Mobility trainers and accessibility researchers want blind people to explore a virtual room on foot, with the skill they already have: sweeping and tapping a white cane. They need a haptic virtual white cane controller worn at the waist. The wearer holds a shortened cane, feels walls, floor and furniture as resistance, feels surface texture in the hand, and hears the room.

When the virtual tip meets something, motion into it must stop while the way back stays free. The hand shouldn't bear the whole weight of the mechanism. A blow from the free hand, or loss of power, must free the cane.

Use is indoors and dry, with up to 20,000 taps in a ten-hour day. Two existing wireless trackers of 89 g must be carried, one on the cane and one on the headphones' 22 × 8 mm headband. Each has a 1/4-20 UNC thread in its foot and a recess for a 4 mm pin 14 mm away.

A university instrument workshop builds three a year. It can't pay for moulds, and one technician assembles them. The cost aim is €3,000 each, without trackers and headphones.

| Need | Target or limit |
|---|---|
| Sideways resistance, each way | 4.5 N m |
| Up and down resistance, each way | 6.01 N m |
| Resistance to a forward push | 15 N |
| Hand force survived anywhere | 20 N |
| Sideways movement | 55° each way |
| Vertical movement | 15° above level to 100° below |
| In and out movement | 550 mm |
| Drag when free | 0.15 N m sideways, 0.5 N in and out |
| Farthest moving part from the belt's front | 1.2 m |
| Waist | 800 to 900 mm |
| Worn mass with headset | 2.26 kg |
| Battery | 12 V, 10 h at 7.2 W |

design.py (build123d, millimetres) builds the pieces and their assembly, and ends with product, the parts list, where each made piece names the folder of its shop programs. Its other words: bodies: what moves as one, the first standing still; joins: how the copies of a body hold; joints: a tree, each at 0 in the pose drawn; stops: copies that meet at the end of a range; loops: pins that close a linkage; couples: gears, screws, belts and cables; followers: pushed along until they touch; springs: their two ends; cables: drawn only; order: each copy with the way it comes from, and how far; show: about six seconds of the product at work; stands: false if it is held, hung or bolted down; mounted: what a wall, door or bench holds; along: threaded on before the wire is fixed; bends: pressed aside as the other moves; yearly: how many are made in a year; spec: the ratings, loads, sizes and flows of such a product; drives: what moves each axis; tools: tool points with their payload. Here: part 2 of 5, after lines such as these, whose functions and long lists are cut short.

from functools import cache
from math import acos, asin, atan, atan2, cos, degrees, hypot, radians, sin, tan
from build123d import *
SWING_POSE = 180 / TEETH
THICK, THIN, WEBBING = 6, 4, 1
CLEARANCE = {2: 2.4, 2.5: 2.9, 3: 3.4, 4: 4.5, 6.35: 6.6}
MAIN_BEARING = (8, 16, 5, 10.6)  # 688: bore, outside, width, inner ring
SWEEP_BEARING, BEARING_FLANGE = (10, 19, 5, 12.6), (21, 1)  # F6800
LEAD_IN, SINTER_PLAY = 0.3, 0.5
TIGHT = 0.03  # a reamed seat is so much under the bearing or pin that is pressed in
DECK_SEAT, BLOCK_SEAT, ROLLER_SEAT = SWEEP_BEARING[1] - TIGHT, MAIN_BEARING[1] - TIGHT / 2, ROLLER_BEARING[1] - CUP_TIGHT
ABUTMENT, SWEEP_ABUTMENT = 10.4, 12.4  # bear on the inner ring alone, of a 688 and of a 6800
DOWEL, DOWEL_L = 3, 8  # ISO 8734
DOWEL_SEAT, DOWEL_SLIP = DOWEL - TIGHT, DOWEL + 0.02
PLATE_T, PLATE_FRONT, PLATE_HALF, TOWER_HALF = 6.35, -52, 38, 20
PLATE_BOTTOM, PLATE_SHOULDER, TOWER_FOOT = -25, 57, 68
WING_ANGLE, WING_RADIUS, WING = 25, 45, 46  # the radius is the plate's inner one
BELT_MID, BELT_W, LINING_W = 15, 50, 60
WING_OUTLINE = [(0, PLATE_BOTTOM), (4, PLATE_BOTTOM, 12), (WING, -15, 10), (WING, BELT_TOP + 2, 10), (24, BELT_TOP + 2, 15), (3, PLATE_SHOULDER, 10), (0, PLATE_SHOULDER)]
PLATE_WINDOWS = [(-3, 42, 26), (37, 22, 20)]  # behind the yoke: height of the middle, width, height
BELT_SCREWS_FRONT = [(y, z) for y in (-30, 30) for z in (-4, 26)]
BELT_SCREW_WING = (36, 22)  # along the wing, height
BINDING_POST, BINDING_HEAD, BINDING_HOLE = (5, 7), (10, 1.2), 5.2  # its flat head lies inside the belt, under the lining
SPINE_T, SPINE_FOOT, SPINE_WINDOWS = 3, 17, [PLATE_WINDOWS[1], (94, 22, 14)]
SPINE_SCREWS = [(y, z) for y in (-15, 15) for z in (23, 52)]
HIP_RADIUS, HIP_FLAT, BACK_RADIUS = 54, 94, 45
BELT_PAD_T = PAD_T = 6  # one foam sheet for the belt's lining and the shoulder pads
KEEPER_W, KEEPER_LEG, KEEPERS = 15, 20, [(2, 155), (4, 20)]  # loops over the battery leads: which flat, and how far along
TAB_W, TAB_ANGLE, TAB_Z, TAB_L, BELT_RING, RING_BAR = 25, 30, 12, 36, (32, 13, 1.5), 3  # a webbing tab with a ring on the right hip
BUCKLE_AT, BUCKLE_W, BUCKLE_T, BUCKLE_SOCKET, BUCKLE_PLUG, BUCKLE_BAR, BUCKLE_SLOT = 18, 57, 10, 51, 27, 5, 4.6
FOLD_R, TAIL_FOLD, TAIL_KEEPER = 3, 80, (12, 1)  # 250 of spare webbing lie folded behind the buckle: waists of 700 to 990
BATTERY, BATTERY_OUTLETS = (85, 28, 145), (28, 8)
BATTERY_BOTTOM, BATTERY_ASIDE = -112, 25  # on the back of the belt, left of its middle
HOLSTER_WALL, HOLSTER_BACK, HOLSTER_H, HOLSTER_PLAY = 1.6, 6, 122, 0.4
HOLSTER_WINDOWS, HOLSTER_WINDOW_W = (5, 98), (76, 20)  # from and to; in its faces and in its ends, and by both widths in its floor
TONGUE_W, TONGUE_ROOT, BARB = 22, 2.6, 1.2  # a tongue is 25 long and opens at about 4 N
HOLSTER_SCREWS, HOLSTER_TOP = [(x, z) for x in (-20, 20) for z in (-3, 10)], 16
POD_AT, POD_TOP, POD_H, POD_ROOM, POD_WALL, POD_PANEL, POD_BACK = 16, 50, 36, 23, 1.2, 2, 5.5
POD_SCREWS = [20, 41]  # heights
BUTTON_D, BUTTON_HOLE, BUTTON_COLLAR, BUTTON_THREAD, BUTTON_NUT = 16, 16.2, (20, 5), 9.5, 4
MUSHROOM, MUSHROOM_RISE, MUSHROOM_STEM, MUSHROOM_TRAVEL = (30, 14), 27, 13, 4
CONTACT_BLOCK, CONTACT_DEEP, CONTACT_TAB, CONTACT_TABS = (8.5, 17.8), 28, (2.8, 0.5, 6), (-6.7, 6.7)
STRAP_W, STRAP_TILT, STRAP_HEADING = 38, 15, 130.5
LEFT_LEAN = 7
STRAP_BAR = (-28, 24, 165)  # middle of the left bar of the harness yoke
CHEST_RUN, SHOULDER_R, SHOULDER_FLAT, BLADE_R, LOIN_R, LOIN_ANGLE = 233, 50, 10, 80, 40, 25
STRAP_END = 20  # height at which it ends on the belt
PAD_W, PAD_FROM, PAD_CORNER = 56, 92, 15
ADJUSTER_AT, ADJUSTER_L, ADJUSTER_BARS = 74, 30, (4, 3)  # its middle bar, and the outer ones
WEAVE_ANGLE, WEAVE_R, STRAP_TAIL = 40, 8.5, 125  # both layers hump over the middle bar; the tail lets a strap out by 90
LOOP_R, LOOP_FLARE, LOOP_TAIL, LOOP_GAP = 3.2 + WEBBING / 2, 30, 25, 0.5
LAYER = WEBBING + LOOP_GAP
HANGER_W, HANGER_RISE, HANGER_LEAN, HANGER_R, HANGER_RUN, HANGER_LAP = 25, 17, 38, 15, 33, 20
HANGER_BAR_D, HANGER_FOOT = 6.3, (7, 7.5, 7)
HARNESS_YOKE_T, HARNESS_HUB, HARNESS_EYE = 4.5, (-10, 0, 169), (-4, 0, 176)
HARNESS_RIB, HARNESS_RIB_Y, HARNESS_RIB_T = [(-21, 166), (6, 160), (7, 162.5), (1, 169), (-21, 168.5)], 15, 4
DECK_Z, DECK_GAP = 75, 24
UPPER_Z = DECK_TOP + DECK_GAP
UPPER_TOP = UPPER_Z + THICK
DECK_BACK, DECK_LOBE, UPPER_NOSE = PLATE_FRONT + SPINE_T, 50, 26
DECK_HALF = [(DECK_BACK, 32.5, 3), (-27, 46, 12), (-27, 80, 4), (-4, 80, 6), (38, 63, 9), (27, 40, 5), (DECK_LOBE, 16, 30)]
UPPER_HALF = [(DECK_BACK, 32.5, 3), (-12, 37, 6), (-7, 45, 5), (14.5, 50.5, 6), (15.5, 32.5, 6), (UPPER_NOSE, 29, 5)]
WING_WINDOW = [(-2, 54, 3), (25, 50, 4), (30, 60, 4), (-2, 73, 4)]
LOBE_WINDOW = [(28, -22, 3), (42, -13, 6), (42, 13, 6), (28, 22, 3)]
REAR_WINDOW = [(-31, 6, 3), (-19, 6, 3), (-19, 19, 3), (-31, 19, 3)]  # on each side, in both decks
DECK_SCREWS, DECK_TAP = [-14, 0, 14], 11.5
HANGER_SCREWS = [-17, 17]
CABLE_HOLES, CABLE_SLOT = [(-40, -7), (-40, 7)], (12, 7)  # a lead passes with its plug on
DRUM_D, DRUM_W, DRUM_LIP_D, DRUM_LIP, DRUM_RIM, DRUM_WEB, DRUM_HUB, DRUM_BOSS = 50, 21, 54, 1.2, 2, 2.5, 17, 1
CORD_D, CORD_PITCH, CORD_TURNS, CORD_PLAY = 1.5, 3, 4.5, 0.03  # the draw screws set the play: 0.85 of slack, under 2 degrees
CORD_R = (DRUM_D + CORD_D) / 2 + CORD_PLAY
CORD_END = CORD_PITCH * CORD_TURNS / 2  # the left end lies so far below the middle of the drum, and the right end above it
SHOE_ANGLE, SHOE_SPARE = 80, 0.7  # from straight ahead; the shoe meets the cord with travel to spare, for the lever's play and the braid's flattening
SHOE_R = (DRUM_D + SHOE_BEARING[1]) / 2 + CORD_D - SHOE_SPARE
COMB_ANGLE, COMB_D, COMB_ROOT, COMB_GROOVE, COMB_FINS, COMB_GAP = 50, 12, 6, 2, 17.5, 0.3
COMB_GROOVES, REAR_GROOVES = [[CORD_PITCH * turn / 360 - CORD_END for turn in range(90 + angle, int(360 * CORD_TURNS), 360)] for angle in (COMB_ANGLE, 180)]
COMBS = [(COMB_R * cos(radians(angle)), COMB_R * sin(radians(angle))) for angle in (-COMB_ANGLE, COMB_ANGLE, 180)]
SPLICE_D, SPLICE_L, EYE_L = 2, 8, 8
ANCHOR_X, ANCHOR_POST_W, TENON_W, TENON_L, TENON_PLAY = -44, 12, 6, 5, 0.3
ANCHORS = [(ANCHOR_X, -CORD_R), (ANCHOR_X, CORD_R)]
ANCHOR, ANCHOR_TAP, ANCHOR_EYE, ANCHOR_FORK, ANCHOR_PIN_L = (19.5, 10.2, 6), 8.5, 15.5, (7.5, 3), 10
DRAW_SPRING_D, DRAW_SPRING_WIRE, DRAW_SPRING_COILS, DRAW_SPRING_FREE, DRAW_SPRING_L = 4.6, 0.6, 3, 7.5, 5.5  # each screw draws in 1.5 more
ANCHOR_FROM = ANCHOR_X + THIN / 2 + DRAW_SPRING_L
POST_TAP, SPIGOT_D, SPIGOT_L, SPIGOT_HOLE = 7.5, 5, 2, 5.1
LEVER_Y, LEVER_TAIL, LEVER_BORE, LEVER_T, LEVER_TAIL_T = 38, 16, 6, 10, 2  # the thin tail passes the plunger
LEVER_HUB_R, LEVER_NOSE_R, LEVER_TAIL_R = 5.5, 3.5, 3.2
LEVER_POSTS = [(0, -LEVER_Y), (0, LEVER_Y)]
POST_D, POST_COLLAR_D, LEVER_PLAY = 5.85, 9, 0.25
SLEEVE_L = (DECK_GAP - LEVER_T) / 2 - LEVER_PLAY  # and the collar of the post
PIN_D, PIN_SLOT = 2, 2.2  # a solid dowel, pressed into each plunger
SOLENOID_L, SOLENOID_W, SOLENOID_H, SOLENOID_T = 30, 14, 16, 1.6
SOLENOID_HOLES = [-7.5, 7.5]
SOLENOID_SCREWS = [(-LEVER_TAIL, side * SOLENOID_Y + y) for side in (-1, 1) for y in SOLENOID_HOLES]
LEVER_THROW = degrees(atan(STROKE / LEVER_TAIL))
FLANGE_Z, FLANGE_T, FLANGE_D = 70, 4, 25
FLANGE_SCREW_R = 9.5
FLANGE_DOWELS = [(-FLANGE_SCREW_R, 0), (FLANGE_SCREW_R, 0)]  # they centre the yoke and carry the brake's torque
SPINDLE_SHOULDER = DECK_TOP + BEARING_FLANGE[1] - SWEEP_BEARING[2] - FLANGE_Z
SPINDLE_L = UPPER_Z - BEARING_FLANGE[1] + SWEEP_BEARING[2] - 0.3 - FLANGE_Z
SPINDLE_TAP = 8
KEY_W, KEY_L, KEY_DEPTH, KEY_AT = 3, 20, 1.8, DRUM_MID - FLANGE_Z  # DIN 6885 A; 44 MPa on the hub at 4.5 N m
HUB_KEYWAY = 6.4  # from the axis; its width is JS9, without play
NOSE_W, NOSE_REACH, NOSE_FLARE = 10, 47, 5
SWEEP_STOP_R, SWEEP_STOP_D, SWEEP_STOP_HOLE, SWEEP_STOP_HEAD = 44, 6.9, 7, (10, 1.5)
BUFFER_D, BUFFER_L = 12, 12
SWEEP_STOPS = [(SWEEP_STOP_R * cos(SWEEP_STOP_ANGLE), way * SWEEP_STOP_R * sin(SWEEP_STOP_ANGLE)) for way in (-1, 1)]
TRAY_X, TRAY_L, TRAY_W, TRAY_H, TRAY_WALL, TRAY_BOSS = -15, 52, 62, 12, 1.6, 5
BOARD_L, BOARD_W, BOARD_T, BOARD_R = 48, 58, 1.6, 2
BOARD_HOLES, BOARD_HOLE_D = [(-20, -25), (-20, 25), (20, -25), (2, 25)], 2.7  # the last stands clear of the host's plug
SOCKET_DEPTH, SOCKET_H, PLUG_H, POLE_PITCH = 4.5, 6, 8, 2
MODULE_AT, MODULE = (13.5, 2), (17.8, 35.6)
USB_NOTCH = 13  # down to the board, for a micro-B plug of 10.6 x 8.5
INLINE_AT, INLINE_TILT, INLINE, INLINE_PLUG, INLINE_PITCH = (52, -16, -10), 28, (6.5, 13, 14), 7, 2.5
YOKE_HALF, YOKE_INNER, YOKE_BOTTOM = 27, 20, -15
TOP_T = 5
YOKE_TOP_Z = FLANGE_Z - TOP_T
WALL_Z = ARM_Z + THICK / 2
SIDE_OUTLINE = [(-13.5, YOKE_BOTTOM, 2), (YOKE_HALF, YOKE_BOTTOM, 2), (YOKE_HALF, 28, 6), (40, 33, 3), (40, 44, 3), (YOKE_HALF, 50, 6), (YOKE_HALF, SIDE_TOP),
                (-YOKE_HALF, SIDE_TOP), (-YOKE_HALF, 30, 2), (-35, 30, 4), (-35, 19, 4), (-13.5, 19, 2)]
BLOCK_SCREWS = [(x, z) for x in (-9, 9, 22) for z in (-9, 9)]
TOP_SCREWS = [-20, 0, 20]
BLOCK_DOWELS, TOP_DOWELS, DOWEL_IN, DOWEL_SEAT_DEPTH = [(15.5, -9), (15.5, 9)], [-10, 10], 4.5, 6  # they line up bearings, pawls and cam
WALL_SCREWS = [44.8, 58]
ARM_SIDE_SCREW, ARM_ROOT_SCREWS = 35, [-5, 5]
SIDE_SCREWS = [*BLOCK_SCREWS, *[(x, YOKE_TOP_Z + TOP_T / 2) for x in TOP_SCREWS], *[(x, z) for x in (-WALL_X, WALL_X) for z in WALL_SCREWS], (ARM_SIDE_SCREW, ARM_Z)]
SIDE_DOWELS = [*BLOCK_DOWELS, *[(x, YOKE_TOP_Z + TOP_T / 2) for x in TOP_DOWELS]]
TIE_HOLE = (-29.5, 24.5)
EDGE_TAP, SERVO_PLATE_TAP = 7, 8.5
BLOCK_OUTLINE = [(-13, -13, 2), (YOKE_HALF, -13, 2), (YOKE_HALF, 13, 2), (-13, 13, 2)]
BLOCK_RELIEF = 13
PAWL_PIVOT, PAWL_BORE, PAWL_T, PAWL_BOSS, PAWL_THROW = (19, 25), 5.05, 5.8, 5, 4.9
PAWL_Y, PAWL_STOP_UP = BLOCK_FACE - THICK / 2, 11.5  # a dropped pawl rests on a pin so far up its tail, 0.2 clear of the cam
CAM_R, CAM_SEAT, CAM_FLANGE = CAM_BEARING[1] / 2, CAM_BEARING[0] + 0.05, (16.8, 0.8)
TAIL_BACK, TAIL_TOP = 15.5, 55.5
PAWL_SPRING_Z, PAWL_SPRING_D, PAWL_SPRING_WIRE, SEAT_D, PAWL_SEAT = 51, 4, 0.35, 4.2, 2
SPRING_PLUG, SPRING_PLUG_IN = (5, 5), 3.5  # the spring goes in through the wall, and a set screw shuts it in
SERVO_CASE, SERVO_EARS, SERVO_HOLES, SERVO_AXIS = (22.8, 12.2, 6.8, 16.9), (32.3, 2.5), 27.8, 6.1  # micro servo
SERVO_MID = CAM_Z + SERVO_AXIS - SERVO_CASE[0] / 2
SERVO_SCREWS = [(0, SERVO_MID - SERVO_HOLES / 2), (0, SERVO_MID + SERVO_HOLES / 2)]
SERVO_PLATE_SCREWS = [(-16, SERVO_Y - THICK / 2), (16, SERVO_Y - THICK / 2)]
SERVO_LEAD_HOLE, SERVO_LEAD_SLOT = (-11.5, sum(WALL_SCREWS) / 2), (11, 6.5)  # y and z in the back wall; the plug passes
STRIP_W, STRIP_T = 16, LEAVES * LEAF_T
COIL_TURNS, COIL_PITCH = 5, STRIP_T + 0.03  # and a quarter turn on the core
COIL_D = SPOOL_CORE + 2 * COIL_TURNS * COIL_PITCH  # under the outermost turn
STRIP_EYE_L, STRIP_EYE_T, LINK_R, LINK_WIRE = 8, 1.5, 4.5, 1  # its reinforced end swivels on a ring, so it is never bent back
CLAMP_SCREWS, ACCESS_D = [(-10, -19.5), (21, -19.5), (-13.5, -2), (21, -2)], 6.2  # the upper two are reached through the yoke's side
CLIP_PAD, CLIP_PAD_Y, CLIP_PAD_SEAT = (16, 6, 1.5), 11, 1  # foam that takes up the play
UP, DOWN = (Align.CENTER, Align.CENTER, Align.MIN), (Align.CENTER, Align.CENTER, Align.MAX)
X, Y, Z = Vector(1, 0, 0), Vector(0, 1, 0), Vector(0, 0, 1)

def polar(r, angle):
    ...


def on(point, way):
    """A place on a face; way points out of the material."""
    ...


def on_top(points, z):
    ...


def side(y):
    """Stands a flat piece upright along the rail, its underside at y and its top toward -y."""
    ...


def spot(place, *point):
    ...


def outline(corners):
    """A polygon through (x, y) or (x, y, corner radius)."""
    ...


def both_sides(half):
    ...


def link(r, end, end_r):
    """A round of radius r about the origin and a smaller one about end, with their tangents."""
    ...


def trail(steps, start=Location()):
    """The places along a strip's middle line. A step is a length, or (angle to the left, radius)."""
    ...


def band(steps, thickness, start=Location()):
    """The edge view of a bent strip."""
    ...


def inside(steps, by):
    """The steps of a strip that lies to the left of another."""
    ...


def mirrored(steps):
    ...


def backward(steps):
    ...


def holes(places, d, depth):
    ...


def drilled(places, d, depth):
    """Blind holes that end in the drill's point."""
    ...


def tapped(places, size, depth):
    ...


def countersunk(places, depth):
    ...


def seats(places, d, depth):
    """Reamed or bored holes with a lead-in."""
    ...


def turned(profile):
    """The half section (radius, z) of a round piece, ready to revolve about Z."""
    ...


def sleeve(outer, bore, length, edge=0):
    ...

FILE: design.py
def make_barrel_plug():
    with BuildPart() as plug:
        Cylinder(2.75, 9.5, align=DOWN)
        revolve(turned([(0, 0), (4.5, 0), (4.5, 12, 2), (2.5, 18), (0, 18)]), Axis.Z)
    return plug.part


def make_usb_plug():
    with BuildPart() as plug:
        Box(15, 7.5, 18, align=UP)
        fillet(plug.edges().filter_by(Axis.Z), 2)
        Box(12 + TIGHT, 4.5 + TIGHT, 9.5, align=DOWN)
    return plug.part


# The bars of the buckle, along it and above its back: the belt is sewn round the first, and weaves round the other two
FIXED_BAR = (BUCKLE_BAR / 2 - BUCKLE_SOCKET, LOOP_R - WEBBING / 2)
LOCK_R, LOCK_Z = (BUCKLE_BAR + BUCKLE_SLOT) / 2, LAYER - WEBBING / 2 + FOLD_R
OUTER_BAR = (BUCKLE_PLUG - BUCKLE_BAR / 2, LAYER + BUCKLE_BAR / 2)
LOCK_BAR = (OUTER_BAR[0] - 2 * LOCK_R, LOCK_Z + LOCK_R - (WEBBING + BUCKLE_BAR) / 2)


def buckle_bars(bars, window):
    with Locations((sum(window) / 2, 0)):
        Box(window[1] - window[0], BELT_W + 1, BUCKLE_T, align=UP, mode=Mode.SUBTRACT)
    with Locations(*[on((x, 0, z), Y) for x, z in bars]):
        Cylinder(BUCKLE_BAR / 2, BELT_W + 2)


def make_buckle_socket():
    with BuildPart() as socket:
        with BuildSketch():
            with Locations((-BUCKLE_SOCKET / 2, 0)):
                RectangleRounded(BUCKLE_SOCKET, BUCKLE_W, 2)
            with Locations((-22, -BUCKLE_W / 2 - 6), (-22, BUCKLE_W / 2 + 6)):
                Ellipse(12, 15, mode=Mode.SUBTRACT)
        extrude(amount=BUCKLE_T)
        with Locations((-19, 0, BUCKLE_T / 2)):  # the pocket for the prongs, and the windows where fingers reach them
            Box(38, BUCKLE_W - 9, BUCKLE_T - 3.6, mode=Mode.SUBTRACT)
            with Locations((-3, 0)):
                Box(26, BUCKLE_W, BUCKLE_T - 3.6, mode=Mode.SUBTRACT)
        buckle_bars([FIXED_BAR], (-BUCKLE_SOCKET, BUCKLE_BAR + BUCKLE_SLOT - BUCKLE_SOCKET))
    return socket.part


def make_buckle_plug():
    with BuildPart() as plug:
        with BuildSketch():
            with Locations((BUCKLE_PLUG / 2, 0)):
                RectangleRounded(BUCKLE_PLUG, BUCKLE_W, 2)
        extrude(amount=BUCKLE_T)
        with BuildSketch(Plane.XY.offset(2)):
            for way in (-1, 1):  # prongs
                add(outline([(1, 19 * way), (1, 23.8 * way), (-9.2, 23.8 * way), (-9.2, 28 * way, 1), (-23, 26 * way, 10), (-36, 13 * way, 1), (-21, 19 * way)]))
            with Locations((-14, 0)):
                Rectangle(30, 7)
        extrude(amount=BUCKLE_T - 4)
        buckle_bars([LOCK_BAR, OUTER_BAR], (LOCK_BAR[0] - BUCKLE_BAR / 2 - BUCKLE_SLOT, BUCKLE_PLUG))
    return plug.part


def make_tail_keeper():
    """Round the belt and the three layers of its tail."""
    stack = LAYER + 4 * FOLD_R + WEBBING
    with BuildPart() as keeper:
        with BuildSketch(Plane.YZ):
            with Locations((WEBBING / 2 - stack / 2, 0)):
                RectangleRounded(stack + 2 * TAIL_KEEPER[1], BELT_W + 2 * TAIL_KEEPER[1], 1.2)
                RectangleRounded(stack, BELT_W, 0.2, mode=Mode.SUBTRACT)
        extrude(amount=TAIL_KEEPER[0] / 2, both=True)
    return keeper.part


def make_stop_body():
    with BuildPart() as body:
        Cylinder(BUTTON_COLLAR[0] / 2, BUTTON_COLLAR[1], align=UP)
        fillet(body.edges().sort_by(Axis.Z)[-1], 1.2)
        Cylinder(BUTTON_D / 2, BUTTON_THREAD, align=DOWN)
        holes([Pos(0, 0, BUTTON_COLLAR[1])], MUSHROOM_STEM + 0.3, MUSHROOM_TRAVEL + 2)
    return body.part


def make_stop_head():
    with BuildPart() as head:
        foot, under = BUTTON_COLLAR[1] - 2, MUSHROOM_RISE - MUSHROOM[1]
        revolve(turned([(0, foot), (MUSHROOM_STEM / 2, foot), (MUSHROOM_STEM / 2, under), (MUSHROOM[0] / 2, under, 1.5), (MUSHROOM[0] / 2, MUSHROOM_RISE, 7), (0, MUSHROOM_RISE)]), Axis.Z)
    return head.part


def make_stop_nut():
    with BuildPart() as nut:
        add(sleeve(BUTTON_COLLAR[0], BUTTON_D, BUTTON_NUT))
        with PolarLocations(BUTTON_COLLAR[0] / 2, 12):
            Cylinder(1, BUTTON_NUT, align=UP, mode=Mode.SUBTRACT)
    return nut.part


def make_stop_contacts():
    with BuildPart() as contacts:
        with Locations((0, 0, -BUTTON_THREAD)):
            Box(BUTTON_COLLAR[0], BUTTON_COLLAR[0], 6, align=DOWN)
            fillet(contacts.edges().filter_by(Axis.Z), 2)
            Box(*CONTACT_BLOCK, CONTACT_DEEP - BUTTON_THREAD, align=DOWN)
        with Locations(*[(0, y, -CONTACT_DEEP) for y in CONTACT_TABS]):
            Box(*CONTACT_TAB, align=DOWN)
    return contacts.part


def make_inline_socket():
    with BuildPart() as socket:
        Box(*INLINE, align=UP)
        fillet(socket.edges().filter_by(Axis.Z), 0.8)
        Box(INLINE[0] - 2, INLINE[1] - 2, INLINE_PLUG, align=UP, mode=Mode.SUBTRACT)
        with Locations((INLINE[0] / 2, 0, 1)):
            Box(2.4, 4, 9, align=UP)  # latch
    return socket.part


def make_inline_plug():
    with BuildPart() as plug:
        Box(INLINE[0] - 1, INLINE[1] - 1, INLINE_PLUG, align=DOWN)
        Box(INLINE[0] - 2 + TIGHT, INLINE[1] - 2 + TIGHT, INLINE_PLUG, align=UP)
    return plug.part


def make_clip_pad():
    with BuildPart() as pad:
        Box(*CLIP_PAD, align=DOWN)
    return pad.part


def make_belt_ring():
    with BuildPart() as ring:
        with BuildSketch():
            RectangleRounded(*BELT_RING[:2], 4)
            RectangleRounded(BELT_RING[0] - 2 * RING_BAR, BELT_RING[1] - 2 * RING_BAR, 0.4, mode=Mode.SUBTRACT)
        extrude(amount=BELT_RING[2])
    return ring.part


WEAVE_L, WEAVE_H = 4 * WEAVE_R * sin(radians(WEAVE_ANGLE)), 2 * WEAVE_R * (1 - cos(radians(WEAVE_ANGLE)))


def make_adjuster():
    """A three-bar slide: both layers of the strap pass under its outer bars and over its middle one."""
    middle, outer = ADJUSTER_BARS
    top = LAYER + WEBBING / 2 + outer
    with BuildPart() as adjuster:
        with BuildSketch(*[Plane.XY.offset(way * (STRAP_W / 2 + 2.3)) for way in (-1, 1)]):
            with Locations((0, (2 - top) / 2 - 0.25)):
                RectangleRounded(ADJUSTER_L + 1, top + 2.5, 2)
        extrude(amount=1.7, both=True)
        with Locations((0, (WEBBING + middle) / 2 - WEAVE_H)):
            Cylinder(middle / 2, STRAP_W + 2)
        with Locations(*[(way * (ADJUSTER_L - outer) / 2, outer / 2 - top) for way in (-1, 1)]):
            Cylinder(outer / 2, STRAP_W + 2)
    return adjuster.part


@cache
def make_socket(poles):
    with BuildPart() as socket:
        Box(SOCKET_DEPTH, poles * POLE_PITCH + 1.9, SOCKET_H, align=UP)
        with Locations((0, 0, 1.2)):
            Box(SOCKET_DEPTH - 1, poles * POLE_PITCH + 0.9, SOCKET_H, align=UP, mode=Mode.SUBTRACT)
            with Locations((SOCKET_DEPTH / 2, 0)):
                Box(1.2, 1.2, SOCKET_H, align=UP, mode=Mode.SUBTRACT)  # keyway
    return socket.part


@cache
def make_plug(poles):
    with BuildPart() as plug:
        with Locations((0, 0, 1.2)):
            Box(SOCKET_DEPTH - 1 + TIGHT, poles * POLE_PITCH + 0.9 + TIGHT, SOCKET_H - 1.2, align=UP)
            with Locations((SOCKET_DEPTH / 2 - 0.5, 0)):
                Box(1, 1, SOCKET_H - 1.2, align=UP)  # key
        with Locations((0, 0, SOCKET_H)):
            Box(SOCKET_DEPTH, poles * POLE_PITCH + 1.8, PLUG_H - SOCKET_H, align=UP)
    return plug.part


def make_controller_module():
    with BuildPart() as module:
        with Locations((-7.62, 0), (7.62, 0)):
            Box(2.5, MODULE[1], 2.5, align=UP)  # pin rows at 2.54
        with Locations((0, 0, 2.5)):
            Box(*MODULE, 1.6, align=UP)
        with Locations((0, -3, 4.1)):
            Box(10, 10, 1.4, align=UP)
        with Locations((0, MODULE[1] / 2 - 2.5, 4.1)):
            Box(7.5, 5, 2.6, align=UP)  # micro USB
    return module.part


def make_spring_coil():
    """Wound inward from where the strip leaves the spool."""
    outer = (COIL_D + STRIP_T) / 2
    with BuildPart() as coil:
        extrude(band([(90, outer - k * COIL_PITCH / 4) for k in range(4 * COIL_TURNS + 1)], STRIP_T, Pos(outer, 0) * Rot(0, 0, 90)), amount=STRIP_W / 2, both=True)
    return coil.part


def make_spring_strip(length):
    with BuildPart() as strip:
        Box(STRIP_T, STRIP_W, length, align=UP)
    return strip.part


def make_spring_end():
    with BuildPart() as end:
        Box(STRIP_EYE_T, STRIP_W, STRIP_EYE_L, align=DOWN)
        holes([on((STRIP_EYE_T / 2, 0, -STRIP_EYE_L / 2), X)], CLEARANCE[2], STRIP_EYE_T)
    return end.part


def make_cord():
    """Wound on the drum as a left-hand helix, with a spliced eye round the pin of each anchor."""
    pin_x = ANCHOR_FROM + ANCHOR_EYE
    wrap = Helix(CORD_PITCH, 2 * CORD_END, CORD_R, center=(0, 0, -CORD_END), lefthand=True).rotate(Axis.Z, 90)
    pins = [Rot(turn, 0, 0) * Pos(pin_x, -CORD_R, CORD_END) for turn in (180, 0)]
    with BuildPart() as eye:
        with BuildSketch() as shape:
            add(link(DOWEL / 2 + CORD_D, (EYE_L, 0), SPLICE_D / 2 - 0.1))
            with Locations((EYE_L / 2, 0)):
                Rectangle(SPLICE_L, SPLICE_D, align=(Align.MIN, Align.CENTER))
            add(link(DOWEL / 2, (EYE_L / 2 - 0.5, 0), 0.6), mode=Mode.SUBTRACT)
        extrude(amount=SPLICE_D / 2 - 0.05, both=True)
        fillet(eye.edges().filter_by(Plane.XY).filter_by(lambda e: e.center().X < EYE_L / 2 + SPLICE_L - 0.01), 0.5)
    with BuildPart() as cord:
        with BuildLine() as path:
            add(wrap)
            for end, pin in enumerate(pins):
                Spline(wrap @ end, spot(pin, EYE_L + 1), tangents=((wrap % end) * (2 * end - 1), -X))
        with BuildSketch(Plane(origin=path.wire() @ 0, z_dir=path.wire() % 0)):
            Circle(CORD_D / 2)
        sweep(path=path.wire())
        add([pin * eye.part for pin in pins])
    return cord.part


# ================================================================ belt and harness
# A strap's end: sewn tail, flare, and the turn round the bar
LOOP_RUN = (2 * LOOP_R * cos(radians(LOOP_FLARE)) - LAYER) / sin(radians(LOOP_FLARE))
LOOP = [LOOP_TAIL, (-LOOP_FLARE, LOOP_R), LOOP_RUN, (180 + LOOP_FLARE, LOOP_R)]
LOOP_L = trail(LOOP[1:])[-1].position.X  # from the flare to the bar

BELT_FACE = PLATE_FRONT - PLATE_T  # where the belt lies on the base plate
PLATE_BEND = (WING_ANGLE, WING_RADIUS + PLATE_T / 2)
PLATE_START = Pos(PLATE_FRONT - PLATE_T / 2, 0) * Rot(0, 0, 90)
LEFT_WING = trail([PLATE_HALF, PLATE_BEND], PLATE_START)[-1]
FRONT_TO_HIP = [(WING_ANGLE, WING_RADIUS - WEBBING / 2), WING, (90 - WING_ANGLE, HIP_RADIUS)]
LEFT_HIP = trail([PLATE_HALF, *FRONT_TO_HIP, HIP_FLAT / 2], Pos(BELT_FACE - WEBBING / 2, 0, BELT_MID) * Rot(0, 0, 90))[-1]
HIP_X, HIP_Y = LEFT_HIP.position.X, LEFT_HIP.position.Y
BELT_BACK = HIP_X - HIP_FLAT / 2 - BACK_RADIUS
BELT_ROUND = [(90, BACK_RADIUS), 2 * (HIP_Y - BACK_RADIUS), (90, BACK_RADIUS), HIP_FLAT, *FRONT_TO_HIP[::-1], 2 * PLATE_HALF, *FRONT_TO_HIP]
LOCK_FROM, FIXED_AT = BUCKLE_AT + LOCK_BAR[0] - LOCK_R + FOLD_R, BUCKLE_AT + FIXED_BAR[0] + BUCKLE_BAR / 2 + WEBBING / 2 - LOOP_R
BELT_STEPS = [HIP_FLAT / 2 - LOCK_FROM, *BELT_ROUND, HIP_FLAT / 2 + FIXED_AT]
BELT_PLACE = LEFT_HIP * Pos(LOCK_FROM, 0)
# The free end goes up through the plug's inner slot, over the bar, out under the outer bar, and is folded twice; the other is sewn round the socket's bar
BELT_TAIL = [(90, FOLD_R), LAYER, (180, LOCK_R), (-90, FOLD_R), BELT_STEPS[0] - 2 * LOCK_R, (90, BACK_RADIUS + LAYER), (-180, FOLD_R),
             (-TAIL_FOLD, BACK_RADIUS + LAYER + 2 * FOLD_R), (180, FOLD_R), (TAIL_FOLD, BACK_RADIUS + LAYER + 4 * FOLD_R)]
BELT_END = [*backward(LOOP[1:]), BELT_STEPS[-1] - LOOP_L, (-55, HIP_RADIUS + LAYER)]
WEBBING_STEPS = [*backward(BELT_TAIL), *BELT_STEPS, *BELT_END]
BUCKLE_PLACE = LEFT_HIP * Pos(BUCKLE_AT, -WEBBING / 2) * Rot(90, 0, 0)
# The lining begins on the back, so that the belt can be drawn in, and ends loose under the buckle
LINING_STEPS = inside([*BELT_ROUND[1:], HIP_FLAT], (WEBBING + BELT_PAD_T) / 2)
LINING_PLACE = BELT_PLACE * trail(BELT_STEPS)[2] * Pos(0, (WEBBING + BELT_PAD_T) / 2)

# Holes in the belt: which flat, how far along it, the height and the diameter
BELT_HOLES = [*[(2, HIP_Y - BACK_RADIUS - BATTERY_ASIDE + x, z, CLEARANCE[3]) for x, z in HOLSTER_SCREWS], (6, WING - BELT_SCREW_WING[0], BELT_SCREW_WING[1], BINDING_HOLE),
              *[(8, PLATE_HALF + y, z, BINDING_HOLE) for y, z in BELT_SCREWS_FRONT], (10, *BELT_SCREW_WING, BINDING_HOLE)]


def belt_holes(start):
    """The places of the holes on the outer face of the belt."""
    return [trail(BELT_STEPS, start)[flat] * Pos(s, -WEBBING / 2, z - BELT_MID) * Rot(90, 0, 0) for flat, s, z, _ in BELT_HOLES]


BELT_FIXINGS = belt_holes(BELT_PLACE)
HOLSTER_FIXINGS, PLATE_FIXINGS = BELT_FIXINGS[:len(HOLSTER_SCREWS)], BELT_FIXINGS[len(HOLSTER_SCREWS):]
PLATE_HOLES = [place * Pos(0, 0, PLATE_T) for place in PLATE_FIXINGS]
DECK_POINTS = [(y, z + THICK / 2) for z in (DECK_Z, UPPER_Z) for y in DECK_SCREWS]
DECK_FIXINGS, SPINE_FIXINGS = [[on((BELT_FACE, y, z), -X) for y, z in points] for points in (DECK_POINTS, SPINE_SCREWS)]
POD_FIXINGS = [LEFT_WING * on((POD_AT, PLATE_T / 2, z), Y) for z in POD_SCREWS]
POD_PLACE = LEFT_WING * Pos(POD_AT, -PLATE_T / 2 - POD_BACK - POD_ROOM / 2, POD_TOP)
TOWER_TOP = UPPER_TOP + 2.5
TOWER_SIDE = [(PLATE_HALF, PLATE_BOTTOM), (PLATE_HALF, PLATE_SHOULDER), (TOWER_HALF, TOWER_FOOT, 10), (TOWER_HALF, TOWER_TOP, 4)]
TOWER_OUTLINE = TOWER_SIDE + [(-y, z, *r) for y, z, *r in TOWER_SIDE[::-1]]


def windows(rows):
    with BuildSketch() as cut:
        for z, wide, high in rows:
            with Locations((0, z)):
                RectangleRounded(wide, high, 6)
    return cut.sketch


def make_base_plate():
    with BuildPart() as plate:
        extrude(Pos(0, 0, PLATE_BOTTOM) * band([PLATE_BEND], PLATE_T, PLATE_START * Pos(PLATE_HALF, 0)), amount=PLATE_SHOULDER - PLATE_BOTTOM, dir=Z)
        extrude(LEFT_WING * Rot(90, 0, 0) * outline(WING_OUTLINE), amount=PLATE_T / 2, both=True)
        mirror(about=Plane.XZ)
        extrude(PLATE_START * Rot(90, 0, 0) * outline(TOWER_OUTLINE), amount=PLATE_T / 2, both=True)
        extrude(PLATE_START * Rot(90, 0, 0) * windows(PLATE_WINDOWS), amount=PLATE_T / 2, both=True, mode=Mode.SUBTRACT)
        holes(PLATE_HOLES, BINDING_HOLE, PLATE_T)
        countersunk(DECK_FIXINGS + SPINE_FIXINGS + POD_FIXINGS, PLATE_T)
    return plate.part


def make_tower_spine():
    with BuildPart() as spine:
        with BuildSketch():
            with Locations((0, (SPINE_FOOT + TOWER_TOP) / 2)):
                RectangleRounded(2 * TOWER_HALF, TOWER_TOP - SPINE_FOOT, 4)
            add(windows(SPINE_WINDOWS), mode=Mode.SUBTRACT)
        extrude(amount=SPINE_T)
        holes(on_top(DECK_POINTS, SPINE_T), CLEARANCE[3], SPINE_T)
        holes(on_top(SPINE_SCREWS, SPINE_T), 3, SPINE_T)
    return spine.part


def make_stop_pod():
    """About the button's axis, its panel at z = 0; open underneath."""
    with BuildPart() as pod:
        with BuildSketch():
            RectangleRounded(POD_ROOM + 2 * POD_WALL, POD_ROOM + 2 * POD_WALL, 3)
            with Locations((0, POD_ROOM / 2 + POD_BACK / 2)):
                Rectangle(10, POD_BACK)
        extrude(amount=-POD_H)
        with BuildSketch(Plane.XY.offset(-POD_PANEL)):
            RectangleRounded(POD_ROOM, POD_ROOM, 3 - POD_WALL)
        extrude(amount=-POD_H, mode=Mode.SUBTRACT)
        holes([Pos()], BUTTON_HOLE, POD_PANEL)
        holes([on((0, POD_ROOM / 2 + POD_BACK, z - POD_TOP), Y) for z in POD_SCREWS], 4, POD_BACK)
    return pod.part


def make_belt():
    with BuildPart() as belt:
        extrude(band(WEBBING_STEPS, WEBBING), amount=BELT_W / 2, both=True)
        for place, hole in zip(belt_holes(trail(backward(BELT_TAIL))[-1]), BELT_HOLES):
            holes([place], hole[3], WEBBING)
    return belt.part


def make_belt_lining():
    with BuildPart() as lining:
        extrude(band(LINING_STEPS, BELT_PAD_T), amount=LINING_W / 2, both=True)
    return lining.part


def weave(off):
    """The hump of one layer over the middle bar of a slide; off is its place outward from the middle of the two."""
    return [(-WEAVE_ANGLE, WEAVE_R - off), (2 * WEAVE_ANGLE, WEAVE_R + off), (-WEAVE_ANGLE, WEAVE_R - off)]


# A shoulder strap's free end: down through the slide, and round the bar of the harness yoke
STRAP_LOOP = [STRAP_TAIL, *backward(weave(LAYER / 2)), ADJUSTER_AT - WEAVE_L / 2 - LOOP_L, *mirrored(LOOP[1:])]
OVER_SHOULDER = [(180 - STRAP_HEADING, SHOULDER_R), SHOULDER_FLAT, (90 + LOIN_ANGLE, BLADE_R)]
LEANS = {-1: 0, 1: LEFT_LEAN}  # right and left
CHESTS = {way: Rot(0, 0, STRAP_HEADING + lean) * Pos(0, LOOP_R) for way, lean in LEANS.items()}  # where a shoulder strap leaves its bar
CHEST_RUNS = {way: CHEST_RUN * sin(radians(STRAP_HEADING)) / sin(radians(STRAP_HEADING + lean)) for way, lean in LEANS.items()}


def strap_plane(way):
    """The leaning plane of the right (-1) or left (1) shoulder strap, from its bar."""
    return Pos(STRAP_BAR[0], way * STRAP_BAR[1], STRAP_BAR[2]) * Rot(90 - way * STRAP_TILT, 0, 0)


def strap_steps(way):
    """The straps cross on the back of the belt, the left one over the right one."""
    back = BELT_BACK - WEBBING * (1 if way < 0 else 2) - STRAP_BAR[0]
    loin = LOIN_ANGLE + LEANS[way]
    blade = trail([CHEST_RUNS[way], *OVER_SHOULDER, (-loin, LOIN_R)], CHESTS[way])[-1].position
    slant = (back - blade.X) / sin(radians(loin))
    drop = blade.Y - slant * cos(radians(loin)) + (STRAP_BAR[2] - STRAP_END) / cos(radians(STRAP_TILT)) - STRAP_W / 2 * tan(radians(STRAP_TILT))
    return [*STRAP_LOOP, ADJUSTER_AT - WEAVE_L / 2, *weave(-LAYER / 2), CHEST_RUNS[way] - ADJUSTER_AT - WEAVE_L / 2, *OVER_SHOULDER, slant, (-loin, LOIN_R), drop]


PAD_STEPS = inside([CHEST_RUN - PAD_FROM, *OVER_SHOULDER, 30], (WEBBING + PAD_T) / 2)
# The hanger is a sling round two bars; its ends lap and are sewn through all three layers
HANGER_DOWN = [*LOOP, HANGER_RUN, (-HANGER_LEAN, HANGER_R), HANGER_RISE]
HANGER_SPREAD = 2 * (LOOP_R - LAYER)
HANGER_STEPS = [*HANGER_DOWN, (180, LOOP_R), HANGER_RISE - HANGER_SPREAD / tan(radians(HANGER_LEAN)), (HANGER_LEAN, HANGER_R + 2 * LAYER), HANGER_SPREAD / sin(radians(HANGER_LEAN)) + HANGER_LAP]
HANGER_PLACE = side(0) * Pos(UPPER_NOSE + LOOP_GAP + WEBBING / 2, UPPER_Z + THICK / 2) * Rot(0, 0, -90) * trail(HANGER_DOWN)[-1].inverse()
HANGER_BAR = HANGER_PLACE * trail(LOOP)[-1] * Pos(0, LOOP_R)


def make_shoulder_strap(way):
    with BuildPart() as strap:
        extrude(band(strap_steps(way), WEBBING), amount=STRAP_W / 2, both=True)
    return strap.part


def make_shoulder_pad():
    with BuildPart() as pad:
        extrude(band(PAD_STEPS, PAD_T), amount=PAD_W / 2, both=True)
        for end in (trail(PAD_STEPS)[0], trail(PAD_STEPS)[-1]):
            fillet([pad.edges().sort_by_distance(spot(end, 0, 0, z))[0] for z in (-PAD_W / 2, PAD_W / 2)], PAD_CORNER)
    return pad.part


TAB_STEPS = [*LOOP, TAB_L]
TAB_PLACE = BELT_PLACE * trail([(TAB_ANGLE, HIP_RADIUS)], trail(BELT_STEPS)[5])[-1] * Location(Plane((0, -WEBBING, TAB_Z), x_dir=-Z, z_dir=-X))


def make_belt_tab():
    with BuildPart() as tab:
        extrude(band(TAB_STEPS, WEBBING), amount=TAB_W / 2, both=True)
    return tab.part


KEEPER_STEPS = [KEEPER_LEG, (180, BELT_PAD_T / 2 + WEBBING), KEEPER_LEG]
KEEPER_PLACES = [BELT_PLACE * trail(BELT_STEPS)[flat] * Location(Plane((s, -WEBBING, LINING_W / 2 - KEEPER_LEG), x_dir=Z, z_dir=-X)) for flat, s in KEEPERS]


def make_lead_keeper():
    with BuildPart() as keeper:
        extrude(band(KEEPER_STEPS, WEBBING), amount=KEEPER_W / 2, both=True)
    return keeper.part


def make_hanger_strap():
    with BuildPart() as strap:
        extrude(band(HANGER_STEPS, WEBBING), amount=HANGER_W / 2, both=True)
    return strap.part


def make_hanger_bar():
    """Its feet stand on the front edge of the upper deck, at x = 0."""
    with BuildPart() as bar:
        with Locations(*[(0, y) for y in HANGER_SCREWS]):
            Box(*HANGER_FOOT, align=(Align.MIN, Align.CENTER, Align.CENTER))
        with Locations(on((LOOP_GAP + WEBBING / 2 + LOOP_R, 0, 0), Y)):
            Cylinder(HANGER_BAR_D / 2, HANGER_SCREWS[1] - HANGER_SCREWS[0] - HANGER_FOOT[1] + 1)
        holes([on((HANGER_FOOT[0], y, 0), X) for y in HANGER_SCREWS], CLEARANCE[3], HANGER_FOOT[0])
    return bar.part


def make_harness_yoke():
    bar, home = HARNESS_YOKE_T / 2, Pos(*HARNESS_HUB).inverse()
    with BuildPart() as yoke:
        for way in (-1, 1):  # a wing with a slot for each shoulder strap
            with BuildSketch(Plane(home * strap_plane(way) * Rot(way * 90, 0, 0))):
                add(outline([(-bar, -24.5, 2), (11, -24.5, 3), (22, 25), (-bar, 25)]))
                with Locations((bar + 2, 0)):
                    RectangleRounded(4, STRAP_W + 1.5, 0.6, mode=Mode.SUBTRACT)
            extrude(amount=bar, both=True)
        with BuildSketch(Plane(home * HANGER_BAR * Rot(90, 0, 0))):  # the slot for the hanger strap
            add(outline([(bar, -17.5, 2), (bar, 17.5, 2), (-10, 17.5, 3), (-17, 5), (-17, -5), (-10, -17.5, 3)]))
            with Locations((-bar - 2, 0)):
                RectangleRounded(4, HANGER_W + 1.5, 0.6, mode=Mode.SUBTRACT)
        extrude(amount=bar, both=True)
        with Locations(home * HANGER_BAR):  # its bar is round, and fills the strap's loop
            Cylinder(LOOP_R - WEBBING / 2, 2 * HARNESS_RIB_Y + HARNESS_RIB_T)
        with BuildSketch(Plane.XZ):  # hub, and the eye that the device is hung up by
            Circle(6)
            with Locations((HARNESS_EYE[0] - HARNESS_HUB[0], HARNESS_EYE[2] - HARNESS_HUB[2])):
                Circle(6.5)
                Circle(3.2, mode=Mode.SUBTRACT)
        extrude(amount=2.5, both=True)
        for way in (-1, 1):  # ribs
            extrude(home * side(way * HARNESS_RIB_Y) * outline(HARNESS_RIB), amount=HARNESS_RIB_T / 2, both=True)
    return yoke.part


HOLSTER_PLACE = Pos(BELT_BACK - WEBBING / 2 - HOLSTER_BACK - HOLSTER_PLAY - BATTERY[1] / 2, BATTERY_ASIDE, BATTERY_BOTTOM) * Rot(0, 0, -90)


def make_battery_holster():
    length, width = BATTERY[0] + 2 * HOLSTER_PLAY, BATTERY[1] + 2 * HOLSTER_PLAY
    with BuildPart() as holster:
        with BuildSketch(Plane.XY.offset(-HOLSTER_WALL)):
            RectangleRounded(length + 2 * HOLSTER_WALL, width + 2 * HOLSTER_WALL, 4)
        extrude(amount=HOLSTER_H)
        with BuildSketch():
            RectangleRounded(length, width, 2.4)
        extrude(amount=HOLSTER_H, mode=Mode.SUBTRACT)
        for plane, wide in zip((Plane.XZ, Plane.YZ), HOLSTER_WINDOW_W):
            with BuildSketch(plane):
                with Locations((0, sum(HOLSTER_WINDOWS) / 2)):
                    RectangleRounded(wide, HOLSTER_WINDOWS[1] - HOLSTER_WINDOWS[0], 7)
            extrude(amount=length, both=True, mode=Mode.SUBTRACT)
        with BuildSketch():  # a finger pushes the pack up through the floor
            SlotOverall(*HOLSTER_WINDOW_W)
        extrude(amount=-HOLSTER_WALL, mode=Mode.SUBTRACT)
        with BuildSketch(Plane.XZ.offset(-width / 2)):  # the back, which lies on the belt
            low, high = HOLSTER_WINDOWS[1] + 4, HOLSTER_TOP - BATTERY_BOTTOM
            with Locations((0, (low + high) / 2)):
                RectangleRounded(50, high - low, 5)
        extrude(amount=-HOLSTER_BACK)
        for way in (-1, 1):  # tongues that snap over the pack
            inner, outer, top = way * length / 2, way * (length / 2 + HOLSTER_WALL), BATTERY[2] + 0.2
            extrude(Plane.XZ * outline([(inner, low), (outer, low), (inner + way * TONGUE_ROOT, HOLSTER_H), (outer, top + 5), (inner, top + 5),
                                        (inner - way * BARB, top + 0.8), (inner - way * BARB, top), (inner, top)]), amount=TONGUE_W / 2, both=True)
        holes([on((x, width / 2 + HOLSTER_BACK, z - BATTERY_BOTTOM), Y) for x, z in HOLSTER_SCREWS], 4, HOLSTER_BACK - 1)
    return holster.part


# ================================================================ decks and capstan brake
DECK_EDGE_HOLES = [on((DECK_BACK, y, THICK / 2), -X) for y in DECK_SCREWS]
HANGER_EDGE_HOLES = [on((UPPER_NOSE, y, THICK / 2), X) for y in HANGER_SCREWS]
TRAY_SCREWS = [(TRAY_X + x, y) for x, y in BOARD_HOLES]
SWEEP_STOP_SEATS = [on((x, y, 0), -Z) for x, y in SWEEP_STOPS]


def both_wings(corners):
    return [corners, [(x, -y, r) for x, y, r in corners[::-1]]]


def deck_blank(half, openings=()):
    with BuildSketch() as blank:
        add(outline(both_sides(half)))
        for corners in [*both_wings(REAR_WINDOW), *openings]:
            add(outline(corners), mode=Mode.SUBTRACT)
        with Locations(*CABLE_HOLES):
            SlotOverall(*CABLE_SLOT, mode=Mode.SUBTRACT)
        with Locations(*ANCHORS):
            Rectangle(THIN + TENON_PLAY, TENON_W + TENON_PLAY, mode=Mode.SUBTRACT)
    return blank.sketch


def make_lower_deck():
    with BuildPart() as deck:
        extrude(deck_blank(DECK_HALF, [*both_wings(WING_WINDOW), LOBE_WINDOW]), amount=THICK)
        seats([Pos(0, 0, THICK)], DECK_SEAT, THICK)
        holes(on_top(SOLENOID_SCREWS + LEVER_POSTS, THICK), CLEARANCE[3], THICK)
        drilled(on_top(LEVER_POSTS, THICK), SPIGOT_HOLE, SPIGOT_L + LEAD_IN)
        holes(on_top(COMBS, THICK), SPIGOT_HOLE, THICK)
        holes(on_top(SWEEP_STOPS, THICK), SWEEP_STOP_HOLE, THICK)
        tapped(DECK_EDGE_HOLES, 3, DECK_TAP)
    return deck.part


def make_upper_deck():
    with BuildPart() as deck:
        extrude(deck_blank(UPPER_HALF), amount=THICK)
        seats([on((0, 0, 0), -Z)], DECK_SEAT, THICK)
        holes(on_top(LEVER_POSTS + SWEEP_STOPS, THICK), CLEARANCE[3], THICK)
        drilled(SWEEP_STOP_SEATS, SPIGOT_HOLE, SPIGOT_L + LEAD_IN)
        holes(on_top(COMBS, THICK), SPIGOT_HOLE, THICK)
        holes(on_top(TRAY_SCREWS, THICK), 2.5, THICK)
        tapped(DECK_EDGE_HOLES + HANGER_EDGE_HOLES, 3, DECK_TAP)
    return deck.part


def make_solenoid_riser():
    with BuildPart() as riser:
        with BuildSketch():
            RectangleRounded(SOLENOID_L, SOLENOID_W + 4, 2)
        extrude(amount=THIN)
        holes(on_top([(x, 0) for x in SOLENOID_HOLES], THIN), CLEARANCE[3], THIN)
    return riser.part


def spigot(length):
    return [(0, -length), (SPIGOT_D / 2 - LEAD_IN, -length), (SPIGOT_D / 2, LEAD_IN - length), (SPIGOT_D / 2, 0)]


LEVER_POST_PROFILE = [*spigot(SPIGOT_L), (POST_COLLAR_D / 2, 0), (POST_COLLAR_D / 2, SLEEVE_L), (POST_D / 2, SLEEVE_L), (POST_D / 2, DECK_GAP - LEAD_IN), (POST_D / 2 - LEAD_IN, DECK_GAP), (0, DECK_GAP)]
COMB_END = [*spigot(TENON_L), (COMB_ROOT / 2, 0), (COMB_ROOT / 2, (DECK_GAP - COMB_FINS) / 2), (COMB_D / 2, (DECK_GAP - COMB_FINS) / 2)]
COMB_PROFILE = [*COMB_END, *[(r, DECK_GAP - z) for r, z in COMB_END[::-1]]]
DRAW_HOLE = Pos(0, CORD_END, THIN)
ANCHOR_THREAD, ANCHOR_PIN_HOLE = on((0, 0, ANCHOR[2] / 2), -X), on((ANCHOR_EYE, ANCHOR[1] / 2, ANCHOR[2] / 2), Y)
SWEEP_STOP_L = UPPER_Z - DECK_Z
SWEEP_STOP_PROFILE = [(0, -BUFFER_L - SWEEP_STOP_HEAD[1]), (SWEEP_STOP_HEAD[0] / 2 - LEAD_IN, -BUFFER_L - SWEEP_STOP_HEAD[1]), (SWEEP_STOP_HEAD[0] / 2, LEAD_IN - BUFFER_L - SWEEP_STOP_HEAD[1]),
                      (SWEEP_STOP_HEAD[0] / 2, -BUFFER_L), (SWEEP_STOP_D / 2, -BUFFER_L), (SWEEP_STOP_D / 2, SWEEP_STOP_L), *[(r, SWEEP_STOP_L - z) for r, z in spigot(SPIGOT_L)[::-1]]]


def make_anchor_post():
    """Its tenons stand in both decks."""
    with BuildPart() as post:
        with BuildSketch():
            Rectangle(ANCHOR_POST_W, DECK_GAP)
            RectangleRounded(TENON_W, DECK_GAP + 2 * TENON_L, 1)
        extrude(amount=THIN)
        holes([DRAW_HOLE], CLEARANCE[3], THIN)
    return post.part


def make_cord_anchor():
    """One edge lies along a deck, which keeps it from turning with its screw."""
    with BuildPart() as anchor:
        with BuildSketch():
            add(outline(both_sides([(0, ANCHOR[1] / 2, 0.5), (ANCHOR[0], ANCHOR[1] / 2, 1)])))
            with Locations((ANCHOR[0], 0)):
                RectangleRounded(2 * ANCHOR_FORK[0], ANCHOR_FORK[1], 0.6, mode=Mode.SUBTRACT)
        extrude(amount=ANCHOR[2])
        seats([ANCHOR_PIN_HOLE], DOWEL_SLIP, ANCHOR[1])
        tapped([ANCHOR_THREAD], 3, ANCHOR_TAP)
    return anchor.part


def make_draw_spring():
    return sleeve(DRAW_SPRING_D, DRAW_SPRING_D - 2 * DRAW_SPRING_WIRE, DRAW_SPRING_L)


def make_cord_comb(grooves=COMB_GROOVES):
    """Its spigots stand in both decks."""
    with BuildPart() as comb:
        revolve(turned(COMB_PROFILE), Axis.Z)
        with BuildSketch(*[Plane.XY.offset(DECK_GAP / 2 + z) for z in grooves]):
            Circle(COMB_D)
            Circle(COMB_ROOT / 2, mode=Mode.SUBTRACT)
        extrude(amount=COMB_GROOVE / 2, both=True, mode=Mode.SUBTRACT)
    return comb.part


def make_rear_comb():
    return make_cord_comb(REAR_GROOVES)


def make_sweep_stop():
    """It goes up through the lower deck, and is screwed to the upper one; its head carries the buffer."""
    with BuildPart() as post:
        revolve(turned(SWEEP_STOP_PROFILE), Axis.Z)
        tapped([Pos(0, 0, SWEEP_STOP_L + SPIGOT_L)], 3, POST_TAP)
    return post.part


def make_stop_buffer():
    return sleeve(BUFFER_D, SWEEP_STOP_HOLE, BUFFER_L)


def make_lever_post():
    with BuildPart() as post:
        revolve(turned(LEVER_POST_PROFILE), Axis.Z)
        tapped([on((0, 0, -SPIGOT_L), -Z), Pos(0, 0, DECK_GAP)], 3, POST_TAP)
    return post.part


def make_lever_sleeve():
    return sleeve(POST_COLLAR_D, LEVER_BORE, SLEEVE_L)


# The middle of the shoe on the released lever
SHOE_AT = tuple(spot(Rot(0, 0, -LEVER_THROW) * Pos(0, LEVER_Y), *polar(SHOE_R, -SHOE_ANGLE)))[:2]


def make_drag_lever():
    """Its shoe is a ball bearing on a pin: that rolls on the cord, so all of the drum's drag goes into the wrap."""
    with BuildPart() as lever:
        with BuildSketch():
            add(link(LEVER_HUB_R, (-LEVER_TAIL - 1, 0), LEVER_TAIL_R))
            with Locations((-LEVER_TAIL, 0)):
                SlotCenterToCenter(1.4, PIN_SLOT, mode=Mode.SUBTRACT)
        extrude(amount=LEVER_TAIL_T)
        extrude(link(LEVER_HUB_R, SHOE_AT, LEVER_NOSE_R), amount=LEVER_T)
        holes([Pos(0, 0, LEVER_T)], LEVER_BORE, LEVER_T)
        seats([Pos(*SHOE_AT, LEVER_T)], DOWEL_SEAT, LEVER_T)
    return lever.part


FLANGE_SCREWS = [polar(FLANGE_SCREW_R, turn) for turn in range(45, 360, 90)]
JOURNAL_R = SWEEP_BEARING[0] / 2
SPINDLE_PROFILE = [(0, 0), (FLANGE_D / 2, 0), (FLANGE_D / 2, FLANGE_T), (SWEEP_ABUTMENT / 2, FLANGE_T), (SWEEP_ABUTMENT / 2, SPINDLE_SHOULDER), (JOURNAL_R, SPINDLE_SHOULDER),
                   (JOURNAL_R, SPINDLE_L - 0.4), (JOURNAL_R - 0.4, SPINDLE_L), (0, SPINDLE_L)]
KEY_SEAT = Location(Plane((0, JOURNAL_R - KEY_DEPTH, KEY_AT), x_dir=Z, z_dir=Y))
FLANGE_DOWEL_SEATS = [on((x, y, 0), -Z) for x, y in FLANGE_DOWELS]


def make_spindle():
    with BuildPart() as spindle:
        revolve(turned(SPINDLE_PROFILE), Axis.Z)
        holes(on_top(FLANGE_SCREWS, FLANGE_T), 3, FLANGE_T)
        seats(FLANGE_DOWEL_SEATS, DOWEL_SEAT, FLANGE_T)
        tapped([Pos(0, 0, SPINDLE_L)], 5, SPINDLE_TAP)
        with BuildSketch(Plane(KEY_SEAT)):
            SlotOverall(KEY_L, KEY_W)
        extrude(amount=KEY_W, mode=Mode.SUBTRACT)
    return spindle.part


DRUM_PROFILE = [(JOURNAL_R, 0), (DRUM_LIP_D / 2, 0), (DRUM_LIP_D / 2, DRUM_LIP), (DRUM_D / 2, DRUM_LIP), (DRUM_D / 2, DRUM_W), (SWEEP_ABUTMENT / 2, DRUM_W),
                (SWEEP_ABUTMENT / 2, DRUM_W + DRUM_BOSS), (JOURNAL_R, DRUM_W + DRUM_BOSS)]


def make_capstan_drum():
    with BuildPart() as drum:
        revolve(turned(DRUM_PROFILE), Axis.Z)
        with BuildSketch():
            Circle(DRUM_D / 2 - DRUM_RIM)
            Circle(DRUM_HUB / 2, mode=Mode.SUBTRACT)
        extrude(amount=DRUM_W - DRUM_WEB, mode=Mode.SUBTRACT)
        with BuildSketch():  # the hub clears the outer ring of the lower bearing
            Circle(DRUM_HUB / 2 + 1)
            Circle(SWEEP_ABUTMENT / 2, mode=Mode.SUBTRACT)
        extrude(amount=DRUM_BOSS, mode=Mode.SUBTRACT)
        Box(HUB_KEYWAY, KEY_W, DRUM_W + DRUM_BOSS, align=(Align.MIN, Align.CENTER, Align.MIN), mode=Mode.SUBTRACT)
    return drum.part


def make_electronics_tray():
    with BuildPart() as tray:
        with BuildSketch():
            RectangleRounded(TRAY_L, TRAY_W, BOARD_R + 2)
        extrude(amount=TRAY_H)
        with BuildSketch(Plane.XY.offset(TRAY_WALL)):
            RectangleRounded(TRAY_L - 2 * TRAY_WALL, TRAY_W - 2 * TRAY_WALL, BOARD_R + 2 - TRAY_WALL)
        extrude(amount=TRAY_H, mode=Mode.SUBTRACT)
        with Locations(*BOARD_HOLES):
            Cylinder(3.2, TRAY_BOSS, align=UP)
        holes(on_top(BOARD_HOLES, TRAY_BOSS), CLEARANCE[2.5], TRAY_BOSS)
        holes([Pos(-TRAY_X, 0, TRAY_WALL)], 13, TRAY_WALL)  # over the spindle's screw
        with Locations((MODULE_AT[0], TRAY_W / 2, TRAY_BOSS + BOARD_T)):
            Box(USB_NOTCH, 2 * TRAY_WALL + 1, TRAY_H, align=UP, mode=Mode.SUBTRACT)
    return tray.part


def make_driver_board():
    with BuildPart() as board:
        with BuildSketch():
            RectangleRounded(BOARD_L, BOARD_W, BOARD_R)
            with Locations(*BOARD_HOLES):
                Circle(BOARD_HOLE_D / 2, mode=Mode.SUBTRACT)
        extrude(amount=BOARD_T)
    return board.part


# ================================================================ yoke and ratchet brake
PAWL_PIVOTS = [PAWL_PIVOT, (-PAWL_PIVOT[0], PAWL_PIVOT[1])]

PAWL_STOP = tuple(spot(Pos(*PAWL_PIVOT) * Rot(0, 0, PAWL_THROW), CAM_R - PAWL_PIVOT[0] - DOWEL / 2, PAWL_STOP_UP))[:2]
PAWL_STOPS = [PAWL_STOP, (-PAWL_STOP[0], PAWL_STOP[1])]
ACCESS_HOLES = [tuple(spot(Rot(0, 0, -SWING_POSE), *screw))[:2] for screw in CLAMP_SCREWS[2:]]
TOP_EDGE_HOLES, TOP_DOWEL_SEATS = [[on((x, way * YOKE_INNER, TOP_T / 2), way * Y) for way in (-1, 1) for x in row] for row in (TOP_SCREWS, TOP_DOWELS)]
WALL_EDGE_HOLES = [on((way * YOKE_INNER, z, THICK / 2), way * X) for way in (-1, 1) for z in WALL_SCREWS]
WALL_FOOT_HOLES = [on((y, WALL_Z, THICK / 2), -Y) for y in ARM_ROOT_SCREWS]
WALL_OUTLINE = [(-YOKE_INNER, WALL_Z), (YOKE_INNER, WALL_Z), (YOKE_INNER, YOKE_TOP_Z), (-YOKE_INNER, YOKE_TOP_Z)]
SPRING_HOLE = Pos(PAWL_Y, PAWL_SPRING_Z, THICK)
PAWL_SEAT_PLACE = on((TAIL_BACK - PAWL_PIVOT[0], PAWL_SPRING_Z - PAWL_PIVOT[1], PAWL_T / 2), X)
SERVO_PLATE_EDGE_HOLES = [on((x, YOKE_TOP_Z, THICK / 2), Y) for x, _ in SERVO_PLATE_SCREWS]


def make_yoke_side():
    with BuildPart() as plate:
        extrude(outline(SIDE_OUTLINE), amount=THIN)
        holes(on_top(SIDE_SCREWS, THIN), CLEARANCE[3], THIN)
        holes(on_top([*PAWL_PIVOTS, TIE_HOLE], THIN), CLEARANCE[4], THIN)
        holes(on_top(SIDE_DOWELS, THIN), DOWEL_SLIP, THIN)
        holes(on_top(ACCESS_HOLES, THIN), ACCESS_D, THIN)
    return plate.part


def make_yoke_top():
    with BuildPart() as top:
        nose = [(YOKE_HALF, NOSE_W / 2 + NOSE_FLARE, 3), (YOKE_HALF + NOSE_FLARE, NOSE_W / 2, 6), (NOSE_REACH, NOSE_W / 2, 1)]
        extrude(outline(both_sides([(-YOKE_HALF, YOKE_INNER), (YOKE_HALF, YOKE_INNER), *nose])), amount=TOP_T)
        holes(on_top(FLANGE_SCREWS, TOP_T), CLEARANCE[3], TOP_T)
        seats(on_top(FLANGE_DOWELS, TOP_T), DOWEL_SLIP, TOP_T)
        countersunk(on_top(SERVO_PLATE_SCREWS, TOP_T), TOP_T)
        tapped(TOP_EDGE_HOLES, 3, EDGE_TAP)
        drilled(TOP_DOWEL_SEATS, DOWEL_SEAT, DOWEL_SEAT_DEPTH)
    return top.part


def make_front_wall():
    with BuildPart() as wall:
        extrude(outline(WALL_OUTLINE), amount=THICK)
        tapped(WALL_EDGE_HOLES + WALL_FOOT_HOLES, 3, EDGE_TAP)
        holes([SPRING_HOLE], SPRING_PLUG[0], THICK)
    return wall.part


def make_back_wall():
    with BuildPart() as wall:
        with BuildSketch():
            add(outline(WALL_OUTLINE))
            with Locations(SERVO_LEAD_HOLE):
                SlotOverall(*SERVO_LEAD_SLOT, mode=Mode.SUBTRACT)
        extrude(amount=THICK)
        tapped(WALL_EDGE_HOLES, 3, EDGE_TAP)
        holes([SPRING_HOLE], SPRING_PLUG[0], THICK)
    return wall.part


def make_servo_plate():
    with BuildPart() as plate:
        with BuildSketch():
            add(outline([(-20, YOKE_TOP_Z), (-20, 50, 3), (-10, 25, 3), (10, 25, 3), (20, 50, 3), (20, YOKE_TOP_Z), (11, YOKE_TOP_Z), (11, YOKE_TOP_Z - 3.5, 1), (-11, YOKE_TOP_Z - 3.5, 1), (-11, YOKE_TOP_Z)]))
            with Locations((0, SERVO_MID)):
                RectangleRounded(SERVO_CASE[1] + 0.5, SERVO_CASE[0] + 0.5, 0.6, mode=Mode.SUBTRACT)
        extrude(amount=THICK)
        holes(on_top(SERVO_SCREWS, THICK), 2, THICK)
        tapped(SERVO_PLATE_EDGE_HOLES, 3, SERVO_PLATE_TAP)
    return plate.part


def bearing_block(corners):
    extrude(outline(corners), amount=THICK)
    seats([Pos(0, 0, THICK)], BLOCK_SEAT, MAIN_BEARING[2])
    holes([Pos(0, 0, THICK)], BLOCK_RELIEF, THICK)
    holes(on_top(BLOCK_SCREWS, THICK), 3, THICK)
    holes(on_top(BLOCK_DOWELS, THICK), DOWEL_SEAT, THICK)


BLOCK_ACCESS = [(x, -z) for x, z in ACCESS_HOLES]  # the right block is turned over


def make_bearing_block():
    with BuildPart() as block:
        bearing_block(BLOCK_OUTLINE)
        holes(on_top(BLOCK_ACCESS, THICK), ACCESS_D, THICK)
    return block.part
